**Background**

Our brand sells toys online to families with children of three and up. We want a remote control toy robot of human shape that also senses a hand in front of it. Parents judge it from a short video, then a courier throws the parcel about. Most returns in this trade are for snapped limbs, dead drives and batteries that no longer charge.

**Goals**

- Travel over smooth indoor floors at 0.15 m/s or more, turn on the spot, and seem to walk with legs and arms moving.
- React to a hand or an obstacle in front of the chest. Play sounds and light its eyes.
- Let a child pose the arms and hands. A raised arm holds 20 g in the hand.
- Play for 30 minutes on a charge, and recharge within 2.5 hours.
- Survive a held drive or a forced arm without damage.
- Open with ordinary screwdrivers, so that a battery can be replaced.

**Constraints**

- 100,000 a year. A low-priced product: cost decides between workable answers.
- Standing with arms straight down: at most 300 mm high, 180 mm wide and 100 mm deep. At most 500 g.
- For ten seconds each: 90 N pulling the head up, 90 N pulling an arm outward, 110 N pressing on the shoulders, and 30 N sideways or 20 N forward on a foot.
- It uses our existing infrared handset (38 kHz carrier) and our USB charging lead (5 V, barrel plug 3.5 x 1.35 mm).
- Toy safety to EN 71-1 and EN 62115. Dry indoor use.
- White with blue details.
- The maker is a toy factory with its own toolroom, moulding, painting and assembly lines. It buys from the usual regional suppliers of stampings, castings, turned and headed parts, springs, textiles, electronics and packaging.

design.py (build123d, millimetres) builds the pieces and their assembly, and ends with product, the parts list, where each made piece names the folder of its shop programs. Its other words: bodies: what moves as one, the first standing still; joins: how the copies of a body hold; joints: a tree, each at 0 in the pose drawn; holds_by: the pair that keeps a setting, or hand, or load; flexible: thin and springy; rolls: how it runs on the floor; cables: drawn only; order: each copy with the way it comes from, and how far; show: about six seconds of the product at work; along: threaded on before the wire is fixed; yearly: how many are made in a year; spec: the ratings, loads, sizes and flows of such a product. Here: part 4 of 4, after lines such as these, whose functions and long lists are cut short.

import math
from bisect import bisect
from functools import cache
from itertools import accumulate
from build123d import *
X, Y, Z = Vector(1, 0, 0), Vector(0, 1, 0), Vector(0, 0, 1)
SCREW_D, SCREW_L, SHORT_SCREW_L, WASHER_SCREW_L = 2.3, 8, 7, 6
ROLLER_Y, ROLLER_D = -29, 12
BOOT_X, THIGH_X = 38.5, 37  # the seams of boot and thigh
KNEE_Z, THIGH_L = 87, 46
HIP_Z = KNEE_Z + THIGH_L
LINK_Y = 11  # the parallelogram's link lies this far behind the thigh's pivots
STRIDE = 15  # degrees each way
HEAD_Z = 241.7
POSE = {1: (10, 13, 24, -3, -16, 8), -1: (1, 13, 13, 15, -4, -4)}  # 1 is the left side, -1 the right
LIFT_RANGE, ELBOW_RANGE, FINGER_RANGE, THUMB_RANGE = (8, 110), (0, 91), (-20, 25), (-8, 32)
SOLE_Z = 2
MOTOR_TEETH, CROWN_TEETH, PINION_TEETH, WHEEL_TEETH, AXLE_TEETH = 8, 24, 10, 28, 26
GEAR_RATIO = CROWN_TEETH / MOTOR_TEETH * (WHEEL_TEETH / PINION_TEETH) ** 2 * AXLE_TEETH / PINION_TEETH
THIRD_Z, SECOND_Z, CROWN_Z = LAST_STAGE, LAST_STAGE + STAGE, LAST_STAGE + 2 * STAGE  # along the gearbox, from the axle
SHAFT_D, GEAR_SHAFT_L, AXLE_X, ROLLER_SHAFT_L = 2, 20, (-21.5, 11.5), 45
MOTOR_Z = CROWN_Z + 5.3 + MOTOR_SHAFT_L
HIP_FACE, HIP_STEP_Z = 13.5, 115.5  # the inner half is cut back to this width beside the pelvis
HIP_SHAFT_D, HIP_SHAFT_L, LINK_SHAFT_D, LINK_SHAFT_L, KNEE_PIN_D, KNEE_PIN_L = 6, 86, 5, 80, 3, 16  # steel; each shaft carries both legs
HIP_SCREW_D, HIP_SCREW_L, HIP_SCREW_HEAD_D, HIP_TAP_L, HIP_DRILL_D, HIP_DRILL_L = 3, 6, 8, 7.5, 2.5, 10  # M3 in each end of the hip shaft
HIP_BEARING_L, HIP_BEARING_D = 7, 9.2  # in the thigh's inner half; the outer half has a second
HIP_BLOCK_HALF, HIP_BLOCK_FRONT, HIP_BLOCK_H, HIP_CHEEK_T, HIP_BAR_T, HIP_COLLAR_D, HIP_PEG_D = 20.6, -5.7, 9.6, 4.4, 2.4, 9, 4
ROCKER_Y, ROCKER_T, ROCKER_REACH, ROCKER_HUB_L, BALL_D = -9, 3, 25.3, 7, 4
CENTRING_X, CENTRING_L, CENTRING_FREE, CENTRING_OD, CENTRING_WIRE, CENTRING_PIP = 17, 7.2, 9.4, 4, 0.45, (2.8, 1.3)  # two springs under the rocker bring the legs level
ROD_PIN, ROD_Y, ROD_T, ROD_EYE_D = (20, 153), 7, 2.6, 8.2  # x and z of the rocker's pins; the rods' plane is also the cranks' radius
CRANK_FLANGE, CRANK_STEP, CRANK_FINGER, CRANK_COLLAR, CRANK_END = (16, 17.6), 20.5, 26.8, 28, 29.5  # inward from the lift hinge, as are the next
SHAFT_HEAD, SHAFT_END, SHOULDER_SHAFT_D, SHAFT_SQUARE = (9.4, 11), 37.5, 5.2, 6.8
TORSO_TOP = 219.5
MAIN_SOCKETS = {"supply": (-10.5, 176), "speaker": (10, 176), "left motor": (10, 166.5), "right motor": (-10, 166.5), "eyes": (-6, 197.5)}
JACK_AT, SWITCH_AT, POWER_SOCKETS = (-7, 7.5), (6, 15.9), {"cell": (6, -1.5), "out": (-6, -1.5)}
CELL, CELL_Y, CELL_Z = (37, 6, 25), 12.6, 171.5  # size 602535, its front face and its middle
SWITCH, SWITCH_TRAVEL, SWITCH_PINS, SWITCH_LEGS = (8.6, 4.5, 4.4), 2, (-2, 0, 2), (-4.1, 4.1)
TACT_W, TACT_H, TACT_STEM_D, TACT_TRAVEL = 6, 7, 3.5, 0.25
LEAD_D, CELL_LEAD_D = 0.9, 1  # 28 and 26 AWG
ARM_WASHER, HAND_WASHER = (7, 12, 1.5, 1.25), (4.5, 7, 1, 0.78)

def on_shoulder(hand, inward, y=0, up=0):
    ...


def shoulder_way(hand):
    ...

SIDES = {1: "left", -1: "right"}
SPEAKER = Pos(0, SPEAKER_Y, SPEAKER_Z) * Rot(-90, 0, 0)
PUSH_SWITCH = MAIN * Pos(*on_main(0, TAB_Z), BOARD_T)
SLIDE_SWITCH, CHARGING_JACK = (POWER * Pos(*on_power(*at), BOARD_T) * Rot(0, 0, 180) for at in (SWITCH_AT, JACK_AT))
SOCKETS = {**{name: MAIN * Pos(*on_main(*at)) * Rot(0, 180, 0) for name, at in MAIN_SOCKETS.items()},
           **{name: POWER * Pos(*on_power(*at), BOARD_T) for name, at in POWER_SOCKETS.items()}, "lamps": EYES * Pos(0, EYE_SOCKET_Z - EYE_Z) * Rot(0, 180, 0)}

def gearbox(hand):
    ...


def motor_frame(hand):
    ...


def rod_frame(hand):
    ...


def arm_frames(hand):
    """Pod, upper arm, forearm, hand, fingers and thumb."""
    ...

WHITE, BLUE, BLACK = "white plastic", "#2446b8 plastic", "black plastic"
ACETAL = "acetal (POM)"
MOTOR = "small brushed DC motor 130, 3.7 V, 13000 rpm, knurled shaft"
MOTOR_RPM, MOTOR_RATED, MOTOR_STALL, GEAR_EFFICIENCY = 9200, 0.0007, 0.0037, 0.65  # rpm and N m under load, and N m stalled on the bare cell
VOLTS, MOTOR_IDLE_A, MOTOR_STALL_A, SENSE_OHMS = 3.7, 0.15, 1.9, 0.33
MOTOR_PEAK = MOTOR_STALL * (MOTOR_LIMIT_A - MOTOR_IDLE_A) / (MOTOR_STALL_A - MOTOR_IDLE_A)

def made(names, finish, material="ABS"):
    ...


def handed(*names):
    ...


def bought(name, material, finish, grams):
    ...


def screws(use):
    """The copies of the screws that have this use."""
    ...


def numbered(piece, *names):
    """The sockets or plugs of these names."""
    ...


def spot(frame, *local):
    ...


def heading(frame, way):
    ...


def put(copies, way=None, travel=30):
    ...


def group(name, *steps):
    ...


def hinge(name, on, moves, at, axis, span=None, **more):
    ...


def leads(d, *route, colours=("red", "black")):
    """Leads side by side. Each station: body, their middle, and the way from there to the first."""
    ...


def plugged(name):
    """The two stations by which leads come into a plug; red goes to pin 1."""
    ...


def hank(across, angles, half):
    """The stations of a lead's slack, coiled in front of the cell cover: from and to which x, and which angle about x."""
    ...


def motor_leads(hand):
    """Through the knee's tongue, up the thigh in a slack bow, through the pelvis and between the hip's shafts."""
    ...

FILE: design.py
def leg(hand):
    """Boot with its drive, thigh and link."""
    side, n, out = SIDES[hand], 1 if hand > 0 else 2, X * hand
    own = lambda *names: [f"{side.title()} {name}-1" for name in names]
    boot_outer, boot_inner, thigh_outer, thigh_inner, pad = own("boot outer", "boot inner", "thigh outer", "thigh inner", "thigh pad")
    case, lid, motor, shaft, pinion, crown, second, axle_gear, axle, wheel, tyre, roller, roller_shaft, disc, link, knee_pin = (
        f"{name}-{n}" for name in ("Gearbox case", "Gearbox lid", "Motor", "Motor shaft", "Motor pinion", "Crown wheel", "Compound gear", "Axle gear", "Axle", "Wheel", "Tyre", "Roller", "Roller shaft", "Ankle disc", "Leg link", "Knee pin"))
    third, gear_shafts = f"Compound gear-{n + 2}", [f"Gear shaft-{n + k}" for k in (0, 2, 4)]
    box, boot, thigh, stride = gearbox(hand), f"{side} boot", f"{side} thigh", (-STRIDE, STRIDE)
    along_motor, stage = heading(motor_frame(hand), Z), -WHEEL_TEETH / PINION_TEETH
    spinning = {"wheel": 0, "third gear": THIRD_Z, "second gear": SECOND_Z, "crown wheel": CROWN_Z}
    return {
        "bodies": {thigh: [thigh_outer, thigh_inner, pad, *screws(f"{side} knee"), *screws(thigh)], f"{side} link": [link], f"{side} roller": [roller],
                   boot: [boot_outer, boot_inner, disc, case, lid, motor, roller_shaft, knee_pin, *gear_shafts, *screws(boot), *screws(f"{side} gearbox")],
                   f"{side} wheel": [axle, axle_gear, wheel, tyre], f"{side} third gear": [third], f"{side} second gear": [second], f"{side} crown wheel": [crown], f"{side} rotor": [shaft, pinion]},
        "joins": [[pinion, shaft, "press"], [axle_gear, axle, "press"], [wheel, axle, "press"], [tyre, wheel, "press"], [disc, boot_outer, "glue"], [pad, thigh_outer, "snap"]],
        "joints": [hinge(f"{side} hip", "torso", thigh, (hand * (THIGH_X - HIP_FACE + HIP_BEARING_L / 2), 0, HIP_Z), X, stride, holds_by="load"),  # the tyres swing the legs on the floor, against the centring springs
                   hinge(f"{side} knee", thigh, boot, (hand * THIGH_X, 0, KNEE_Z), X, stride),
                   hinge(f"{side} link", "torso", f"{side} link", (hand * THIGH_X, LINK_Y, HIP_Z), X),
                   hinge(f"{side} roller", boot, f"{side} roller", (hand * BOOT_X, ROLLER_Y, ROLLER_D / 2), X),
                   *(hinge(f"{side} {name}", boot, f"{side} {name}", spot(box, 0, 0, z), X) for name, z in spinning.items()),
                   hinge(f"{side} rotor", boot, f"{side} rotor", spot(box, 0, 0, MOTOR_Z), heading(box, Z * hand))],
        "stops": [{"joint": f"{side} hip", "at": end, "between": [thigh_inner, "Link shaft-1"]} for end in stride],
        "springs": [{"copy": f"Centring spring-{n}", **{end: [body, [hand * CENTRING_X, ROCKER_Y, HIP_Z + HIP_BLOCK_H / 2 + up]] for end, body, up in (("from", "torso", 0), ("to", "rocker", CENTRING_L))}}],
        "loops": [{"between": [f"{side} link", boot], "at": [hand * THIGH_X, LINK_Y, KNEE_Z], "axis": [1, 0, 0]},
                  {"between": [thigh, "rocker"], "type": "slot", "at": [hand * ROCKER_REACH, ROCKER_Y, HIP_Z], "axis": [1, 0, 0], "along": list(Vector(-hand * ROCKER_Y, ROCKER_REACH).normalized())}],
        "couples": [{"follows": f"{side} third gear", "drive": f"{side} wheel", "ratio": -AXLE_TEETH / PINION_TEETH, "between": [third, axle_gear]},
                    {"follows": f"{side} second gear", "drive": f"{side} third gear", "ratio": stage, "between": [second, third]},
                    {"follows": f"{side} crown wheel", "drive": f"{side} second gear", "ratio": stage, "between": [crown, second]},
                    {"follows": f"{side} rotor", "drive": f"{side} crown wheel", "ratio": CROWN_TEETH / MOTOR_TEETH, "between": [pinion, crown]}],
        "drives": [{"joint": f"{side} wheel", "by": [motor, shaft], "rated": round(MOTOR_RATED * GEAR_RATIO * GEAR_EFFICIENCY, 3), "peak": round(MOTOR_PEAK * GEAR_RATIO * GEAR_EFFICIENCY, 3), "speed": round(6 * MOTOR_RPM / GEAR_RATIO, -1)}],
        "order": [group(f"{side} motor", put([motor, shaft]), put(pinion, along_motor, 10)),
                  group(f"{side} axle", put(axle), put(axle_gear, out, 20)),
                  group(f"{side} wheel", put(wheel), put(tyre, -out, 12)),
                  group(f"{side} gearbox", put(case), put(gear_shafts, -out, 20), put(f"@{side} axle", -out), put(third, -out, 20), put(second, -out, 20), put(f"@{side} motor", -out, 20),
                        put(crown, -out, 20), put(lid, -out, 20), put(screws(f"{side} gearbox"), -out, 20), put(f"@{side} wheel", -out, 15)),
                  group(f"{side} leg", put(boot_outer), put(f"@{side} gearbox", -out), put([roller_shaft, knee_pin], -out), put([roller, link], -out, 35), put(boot_inner, -out, 35), put(screws(boot), -out, 40),
                        put(disc, out, 10), put(thigh_inner, -out, 40), put(thigh_outer, out), put(screws(f"{side} knee") + screws(thigh), -out, 45))]}


def arm(hand):
    """From the rod on the rocker out to the thumb."""
    side, n = SIDES[hand], 1 if hand > 0 else 2
    own = lambda *names: [f"{side.title()} {name}-1" for name in names]
    pod_front, pod_back, upper_outer, upper_inner, fore_outer, fore_inner, hand_front, hand_back = own(
        "pod front", "pod back", "upper arm outer", "upper arm inner", "forearm outer", "forearm inner", "hand front", "hand back")
    fingers, thumb, shaft, crank, spring, rod = (f"{name}-{n}" for name in ("Fingers", "Thumb", "Shoulder shaft", "Shoulder crank", "Coupling spring", "Arm rod"))
    lift_washer, elbow_washer = (f"Arm washer-{2 * n - k}" for k in (1, 0))
    wrist_washer, thumb_washer, *knuckle_washers = (f"Hand washer-{4 * n - k}" for k in (3, 2, 1, 0))
    pod, upper, fore, palm, knuckle, pivot = arm_frames(hand)
    _, lift, elbow, _, curl, spread = POSE[hand]
    body = lambda name: f"{side} {name}"
    ends = lambda span, posed: [end - posed for end in span]
    inward, swing_axis = list(-shoulder_way(hand)), shoulder_way(hand) * -hand
    joints = [hinge(body("rod"), "rocker", body("rod"), rod_frame(hand).position, Y),
              hinge(body("crank"), "torso", body("crank"), on_shoulder(hand, CRANK_STEP), swing_axis),
              hinge(body("shoulder"), body("crank"), body("pod"), on_shoulder(hand, CRANK_STEP), swing_axis, holds_by=[crank, pod_front], after={body("lift"): 15}),  # the slip coupling
              hinge(body("lift"), body("pod"), body("upper arm"), pod.position, heading(pod, Y * -hand), ends(LIFT_RANGE, lift), holds_by=[lift_washer, upper_outer]),
              hinge(body("elbow"), body("upper arm"), body("forearm"), fore.position, heading(fore, -X), ends(ELBOW_RANGE, elbow), holds_by=[elbow_washer, fore_inner]),
              hinge(body("wrist"), body("forearm"), body("hand"), palm.position, heading(palm, Z * hand), holds_by=[wrist_washer, fore_outer], after={body("lift"): 15}),
              hinge(body("fingers"), body("hand"), body("fingers"), knuckle.position, heading(knuckle, -Y), ends(FINGER_RANGE, curl), holds_by=[knuckle_washers[0], hand_front]),
              hinge(body("thumb"), body("hand"), body("thumb"), pivot.position, heading(pivot, Y), ends(THUMB_RANGE, spread), holds_by=[thumb_washer, thumb])]
    stopped = {body("lift"): [[upper_inner, pod_front], [upper_outer, pod_front]], body("elbow"): [[fore_outer, upper_outer]] * 2, body("fingers"): [[fingers, hand_front]] * 2, body("thumb"): [[thumb, hand_front]] * 2}
    from_back, from_inside = lambda frame: heading(frame, Y), lambda frame: heading(frame, X * -hand)
    return {
        "bodies": {body("rod"): [rod], body("crank"): [crank, spring], body("pod"): [pod_front, pod_back, shaft, lift_washer, *screws(body("pod")), *screws(body("coupling"))],
                   body("upper arm"): [upper_outer, upper_inner, elbow_washer, *screws(body("upper arm"))], body("forearm"): [fore_outer, fore_inner, *screws(body("forearm"))],
                   body("hand"): [hand_front, hand_back, wrist_washer, thumb_washer, *screws(body("hand"))], body("fingers"): [fingers, *knuckle_washers], body("thumb"): [thumb]},
        "joins": [[wrist_washer, hand_front, "press"], *([washer, fingers, "press"] for washer in knuckle_washers)],
        "joints": joints,
        "stops": [{"joint": joint["name"], "at": end, "between": pair} for joint in joints if "range" in joint for end, pair in zip(joint["range"], stopped[joint["name"]])],
        "loops": [{"between": [body("rod"), body("crank")], "type": "slot", "at": list(on_shoulder(hand, CRANK_FINGER, ROD_Y)), "axis": [1, 0, 0], "along": [0, 1, 0]}],
        "springs": [{"copy": spring, "from": [body("crank"), list(on_shoulder(hand, CRANK_END))], "to": [body("pod"), list(on_shoulder(hand, SHAFT_END))]}],
        "tools": [{"on": hand_front, "at": spot(palm, -7 * hand, 0, -19), "payload_kg": 0.02}],
        "order": [group(body("fingers"), put(fingers), put(knuckle_washers[0], heading(palm, -Y), 5), put(knuckle_washers[1], from_back(palm), 5)),
                  group(body("hand"), put(hand_front), put(thumb, from_back(palm), 25), put(thumb_washer, from_back(palm), 5), put("@" + body("fingers"), from_back(palm), 25),
                        put(hand_back, from_back(palm), 20), put(screws(body("hand")), from_back(palm), 25), put(wrist_washer, heading(palm, Z), 5)),
                  group(body("inner half"), put(upper_inner), put(elbow_washer, heading(upper, X * hand), 15)),
                  group(body("pod back"), put(pod_back), put(lift_washer, heading(pod, -Y), 16)),
                  group(body("forearm"), put(fore_outer), put("@" + body("hand"), from_inside(fore)), put(fore_inner, from_inside(fore), 20), put(screws(body("forearm")), from_inside(fore), 20)),
                  group(body("upper arm"), put(upper_outer), put("@" + body("forearm"), from_inside(upper)), put("@" + body("inner half"), from_inside(upper), 25), put(screws(body("upper arm")), from_inside(upper), 25)),
                  group(body("arm"), put(pod_front), put(["@" + body("upper arm")], from_back(pod)), put(shaft, from_back(pod), 15), put("@" + body("pod back"), from_back(pod), 25), put(screws(body("pod")), from_back(pod)),
                        put(crank, inward), put(spring, inward, 12), put(screws(body("coupling")), inward, 12))]}


limbs = [limb_of(hand) for limb_of in (leg, arm) for hand in SIDES]
gathered = lambda word: [item for limb_words in limbs for item in limb_words.get(word, [])]
boards_of = {"Main board-1": list(MAIN_SOCKETS), "Power board-1": list(POWER_SOCKETS), "Eye board-1": ["lamps"]}

product = {
    "name": "Remote-controlled sensor toy robot",
    "yearly": 100000,
    "pieces": {
        **made(["Torso front", "Torso back", "Head front", "Head back", *handed("upper arm outer", "upper arm inner", "forearm outer", "forearm inner", "thigh outer", "thigh inner", "boot outer", "boot inner")], WHITE),
        **made(["Crown", "Ear", "Fingers", "Thumb", *handed("waist trim", "pod front", "pod back", "hand front", "hand back", "thigh pad")], BLUE),
        **made(["Ankle disc", "Sensor hood"], BLACK),
        **made(["Chest button"], "#d8261c plastic"),
        **made(["Chest lens", "Eye lens"], "#140a0c plastic", "PC"),
        **made(["Gearbox case", "Gearbox lid", "Leg link", "Cell cover"], WHITE),
        **made(["Motor pinion", "Crown wheel", "Compound gear", "Axle gear", "Wheel", "Roller", "Hip block", "Rocker", "Arm rod", "Shoulder crank", "Shoulder shaft"], "#eeeadf plastic", ACETAL),
        **made(["Tyre"], "black rubber", "TPE"),
        **made(["Axle", "Hip shaft", "Link shaft"], "nickel", "cold-heading steel C10C"),
        **made(["Coupling spring", "Centring spring"], "steel", "spring steel"),
        **made(["Main board", "Power board", "Eye board"], "green", "FR4"),
        "Screw": {"bought": f"TAPPING {SCREW_D}x{SCREW_L}"},
        "Short screw": {"bought": f"TAPPING {SCREW_D}x{SHORT_SCREW_L}"},
        "Washer screw": {**bought("washer-head screw for plastics 2.3 x 6, head 7.5", "steel", "zinc steel", 0.5), "threads": [{"male": True, "d": SCREW_D, "pitch": -1, "from": [0, 0, 0], "to": [0, 0, -WASHER_SCREW_L]}]},
        "Hip screw": {**bought(f"washer-head machine screw M{HIP_SCREW_D} x {HIP_SCREW_L}, head {HIP_SCREW_HEAD_D}, with locking patch", "steel", "zinc steel", 0.85),
                      "threads": [{"male": True, "d": HIP_SCREW_D, "pitch": 0.5, "from": [0, 0, 0], "to": [0, 0, -HIP_SCREW_L]}]},
        "Arm washer": bought("silicone rubber washer {} x {} x {}, 40 Shore A".format(*ARM_WASHER), "silicone rubber", "white rubber", 0.12),
        "Hand washer": bought("silicone rubber washer {} x {} x {}, 40 Shore A".format(*HAND_WASHER), "silicone rubber", "#2446b8 rubber", 0.03),
        "Gear shaft": {"bought": f"ISO2338 {SHAFT_D}x{GEAR_SHAFT_L}"},
        "Roller shaft": {"bought": f"ISO2338 {SHAFT_D}x{ROLLER_SHAFT_L}"},
        "Knee pin": {"bought": f"ISO2338 {KNEE_PIN_D}x{KNEE_PIN_L}"},
        "Motor": bought(MOTOR, "steel", "zinc steel", 16.6),
        "Motor shaft": bought(MOTOR, "steel", "steel", 0.27),
        "Speaker": bought("small loudspeaker 28 x 5, 8 ohm, 0.5 W", "zinc steel", "zinc steel", 5.3),
        "Speaker cone": {**bought("small loudspeaker 28 x 5, 8 ohm, 0.5 W", "polyester film", "black", 0.16), "flexible": True},
        "Cell": bought("lithium polymer pouch cell 602535, 3.7 V, 0.5 Ah, 10 C, with protection board and 10k thermistor, three leads", "cell in aluminium foil", "aluminium", 10.5),
        "Foam tape": bought("soft foam tape 2 mm, adhesive on one side", "foam", "white", 0.1),
        "Socket": bought("JST PH socket B2B-PH-K, 2 poles, 2 A", "PA6", WHITE, 0.12),
        "Plug": bought("JST PH plug PHR-2, 2 poles, 2 A", "PA6", WHITE, 0.12),
        "Supply socket": bought("JST EH socket B2B-EH-A, 2 poles, 3 A", "PA6", WHITE, 0.14),
        "Supply plug": bought("JST EH plug EHR-2, 2 poles, 3 A", "PA6", WHITE, 0.14),
        "Cell socket": bought("JST PH socket B3B-PH-K, 3 poles, 2 A", "PA6", WHITE, 0.16),
        "Cell plug": bought("JST PH plug PHR-3, 3 poles, 2 A", "PA6", WHITE, 0.16),
        "Charging socket": bought("DC barrel socket 3.5 x 1.35, for boards, 12 V 1 A", "pbt", BLACK, 0.57),
        "Slide switch": bought("slide switch SPDT, 8.6 x 4.4, 2 mm travel, lever 4, right angle", "zinc steel", "zinc steel", 0.37),
        "Switch lever": bought("slide switch SPDT, 8.6 x 4.4, 2 mm travel, lever 4, right angle", "pom", BLACK, 0.04),
        "Push switch": bought("tactile switch 6 x 6 x 7, surface mount, 1.6 N", "pa6", BLACK, 0.25),
        "Switch stem": bought("tactile switch 6 x 6 x 7, surface mount, 1.6 N", "pom", "grey plastic", 0.06)},
    "bodies": {"torso": ["Torso front-1"], "rocker": ["Rocker-1", *screws("left rod"), *screws("right rod")], "button": ["Chest button-1", "Switch stem-1"], "switch lever": ["Switch lever-1"],
               **{name: copies for limb_words in limbs for name, copies in limb_words["bodies"].items()}},
    "joins": [["Left waist trim-1", "Torso front-1", "glue"], ["Right waist trim-1", "Torso front-1", "glue"], ["Eye lens-1", "Head front-1", "glue"],
              ["Sensor hood-1", "Main board-1", "press"], ["Chest button-1", "Switch stem-1", "press"],  # both are captive once the board is screwed on
              *([f"Chest lens-{n}", "Sensor hood-1", "press"] for n in (1, 2, 3)), ["Hip shaft-1", "Hip block-1", "press"], ["Link shaft-1", "Hip block-1", "press"],
              ["Foam tape-1", "Torso back-1", "glue"], ["Speaker-1", "Torso back-1", "glue"],  # the cover presses the cell onto the foam, and nothing sticks to it
              ["Push switch-1", "Main board-1", "solder"], ["Slide switch-1", "Power board-1", "solder"], ["Charging socket-1", "Power board-1", "solder"],
              *([socket, board, "solder"] for board, names in boards_of.items() for socket in numbered("Socket", *names)),
              *([*numbered("Plug", name), *numbered("Socket", name), "press"] for name in SOCKETS), *gathered("joins")],
    "joints": [hinge("rocker", "torso", "rocker", (0, ROCKER_Y, HIP_Z), Y), *gathered("joints"),
               {"name": "button", "type": "slide", "on": "torso", "moves": "button", "at": spot(PUSH_SWITCH, 0, 0, TACT_H / 2), "axis": [0, 1, 0], "range": [0, TACT_TRAVEL]},
               {"name": "main switch", "type": "slide", "on": "torso", "moves": "switch lever", "at": spot(SLIDE_SWITCH, 0, -SWITCH[1] / 2, SWITCH[2] / 2), "axis": [-1, 0, 0], "range": [0, SWITCH_TRAVEL],
                "holds_by": ["Switch lever-1", "Slide switch-1"]}],
    **{word: gathered(word) for word in ("stops", "loops", "couples", "springs", "drives", "tools")},
    # Charging rail: 5 V, 0.3 A from the USB lead in the charging socket, through a diode to the charger on the power board. That stands 30 V, lights a lamp,
    # stops after ten hours, and charges from 0 to 45 C only, by the thermistor on the cell's third lead.
    # Cell rail: 3.7 V through the cell's protection, a 1.5 A resettable fuse and a transistor that the slide switch works, by the supply leads to the main board; the cell's plug bears 2 A, and theirs 3 A.
    # It carries 0.6 A gliding, and 1.6 A at most: both motors at their limit, and 0.4 A for sound and lamps.
    # Each motor hangs by its own two leads on a bridge of 4 A transistors with a shunt, by which the controller limits it to 0.6 A: held, it takes 0.7 W, and the last gear's teeth bear 26 MPa.
    # Half a second at the limit is a stall, and stops it. Should the controller fail, the motor's own 0.5 A resettable fuse, which trips by 1 A, opens at the 1.2 A that then flow.
    # The controller ramps every start and stop over 0.3 s, 0.8 m/s2 against the 1.7 that would lift the rollers, and ends a move that isn't renewed.
    # The speech chip drives the speaker, and the controller the eye lamps, each by two leads.
    # Emitters, receiver and push switch are on the main board. There are no brakes, encoders or stop button: the slide switch cuts the drives.
    # The supply and speaker leads, which cross the torso's seam, are over 120 mm long: the back can lie open beside the front while they are plugged in.
    "cables": [*motor_leads(1), *motor_leads(-1),
               *leads(CELL_LEAD_D, *(("torso", at, half) for at, half in (((CELL[0] / 2, CELL_Y + CELL[1] / 2, CELL_Z), Y * 1.1), ((20, CELL_Y + CELL[1] / 2, CELL_Z), Y * 1.1), ((24, 16.2, 167), Y * 1.1),
                                                                          ((23, 15.8, 159), Y * 1.1), ((17.5, 14.6, 155), (-0.4, 1, 0)), ((12.4, 10.5, 155.4), (-1, 0.5, 0)), ((9.5, 6.5, 160), (-1.1, 0.3, 0)),
                                                                          ((7, 2.5, 164), -X * 1.3), ((6, -1, 162), -X * 1.8))), *plugged("cell"), colours=("red", "black", "white")),
               *leads(CELL_LEAD_D, *plugged("out")[::-1], ("torso", (-4.5, -2, 168), -X * 0.6), *hank((-3.5, -9.5), (180, -450), -X * 0.55),
                      ("torso", (-10.5, -1.5, 171.5), (0, 0.4, 0.4)), ("torso", (-10.3, -4.3, 175.3), (0.6, 0.2, 0.2)), *plugged("supply")),
               *leads(LEAD_D, ("torso", spot(SPEAKER, 0, 8.9, -3.9), X * 1.3), ("torso", (1, 9, 190.5), X * 0.6), *hank((2.5, 9.5), (90, 855), X * 0.5),
                      ("torso", (10, -1.5, 179.5), X * 0.6), ("torso", (10, -4.3, 176.5), X * 0.8), *plugged("speaker")),
               *leads(LEAD_D, *plugged("eyes")[::-1], *(("torso", at, X * 0.6) for at in ((-5, -1, 200.5), (-3, 0, 209), (-1.8, 0, 220), (-6.5, 1, 227))),
                      ("torso", (-7.5, 6.5, 232), (0.5, 0, -0.4)), ("torso", (-1.7, 7.3, 235.6), (0.5, 0.3, -0.4)), *plugged("lamps"))],
    "rolls": {"along": [0, -1, 0], "wheels": [["left wheel", "Tyre-1"], ["right wheel", "Tyre-2"], ["left roller", "Roller-1"], ["right roller", "Roller-2"]]},

    # The leads are laid in before each pair of shells is closed, and plugged in with their plugs; the order has no step for them
    "order": [
        *gathered("order"),
        group("legs", put("Hip block-1"), put(["Hip shaft-1", "Link shaft-1"], X, 70), put("Rocker-1", -Y, 20), put(["Centring spring-1", "Centring spring-2"], -Y, 10),
              put("@left leg", X, 35), put("Hip screw-1", X), put("Left thigh pad-1", X, 10), put("@right leg", -X, 35), put("Hip screw-2", -X), put("Right thigh pad-1", -X, 10)),
        group("hood", put("Sensor hood-1"), put([f"Chest lens-{n}" for n in (1, 2, 3)], Y, 20)),
        group("eye board", put("Eye board-1"), put(numbered("Socket", "lamps"), Y, 8), put(numbered("Plug", "lamps"), Y, 8)),
        group("head", put("Head front-1"), put("Eye lens-1", Y, 25), put("@eye board", Y, 20), put(screws("eye board"), Y, 20), put(["Ear-1", "Ear-2"], Y, 15),
              put("Head back-1", Y), put("Crown-1", Z), put(screws("head"), Y, 35)),
        group("main board", put("Main board-1"), put(["Push switch-1", "Switch stem-1"], -Y, 8), put(numbered("Socket", *MAIN_SOCKETS), Y, 8), put("@hood", -Y, 8), put("Chest button-1", -Y, 8)),
        group("power board", put("Power board-1"), put(["Slide switch-1", "Switch lever-1"], Z, 8), put(["Charging socket-1", *numbered("Socket", *POWER_SOCKETS)], Z, 8), put(numbered("Plug", *POWER_SOCKETS), Z, 8)),
        group("back", put("Torso back-1"), put(["Speaker-1", "Speaker cone-1"], -Y), put("Foam tape-1", -Y), put("Cell-1", -Y), put("Cell cover-1", -Y), put(screws("cell cover"), -Y), put("@power board", -Y)),
        put("Torso front-1"), put("@main board", Y, 40), put(screws("main board"), Y), put("@left arm", Y, 40), put("@right arm", Y, 40),
        put("@legs", Y, 90), put(["Arm rod-1", "Arm rod-2"], Y, 10), put(screws("left rod") + screws("right rod"), Y, 12), put("@head", Y),
        put(numbered("Plug", *MAIN_SOCKETS), Y, 8), put("@back", Y, 40), put(screws("torso"), Y, 45), put(["Left waist trim-1", "Right waist trim-1"], -Y, 15)],
    "show": [{"light": True, "move": {"roll": 90, "left hip": -STRIDE}, "seconds": 0.8}, {"move": {"roll": 180, "left hip": STRIDE}, "seconds": 0.8}, {"move": {"roll": 240, "left hip": 0}, "seconds": 0.6},
             {"move": {"left lift": 80, "right lift": 80, "left thumb": 20, "right thumb": 28, "left fingers": 35, "right fingers": 25}, "seconds": 1.2},
             {"move": {"left shoulder": 70, "right shoulder": 80, "left elbow": 60, "right elbow": 70, "left wrist": 90, "right wrist": 70}, "seconds": 1.2},
             {"move": {"roll": 0, **{f"{side} {joint}": 0 for side in SIDES.values() for joint in ("shoulder", "lift", "elbow", "wrist", "fingers", "thumb")}}, "seconds": 1.6}],
    "spec": {"size": [None, None, 265], "grams": 400, "volts": VOLTS,
             # for ten seconds: a toy's pull test on the head and on an arm, which swings into line with the pull, a child leaning on the shoulders, and one who forces a foot outward or forward
             "loads": [{"on": "Head back-1", "newtons": 90, "way": [0, 0, 1], "at": [0, 0, HEAD_Z]}, {"on": "Torso back-1", "newtons": 110, "way": [0, 0, -1], "at": [0, 0, TORSO_TOP]},
                       {"on": "Left upper arm outer-1", "newtons": 90, "way": list(shoulder_way(1)), "at": list(on_shoulder(1, 0))},
                       *({"on": "Left boot inner-1", "newtons": newtons, "way": list(way), "at": [BOOT_X - 5, 0, SOLE_Z]} for newtons, way in ((30, X), (20, -Y)))]},
}
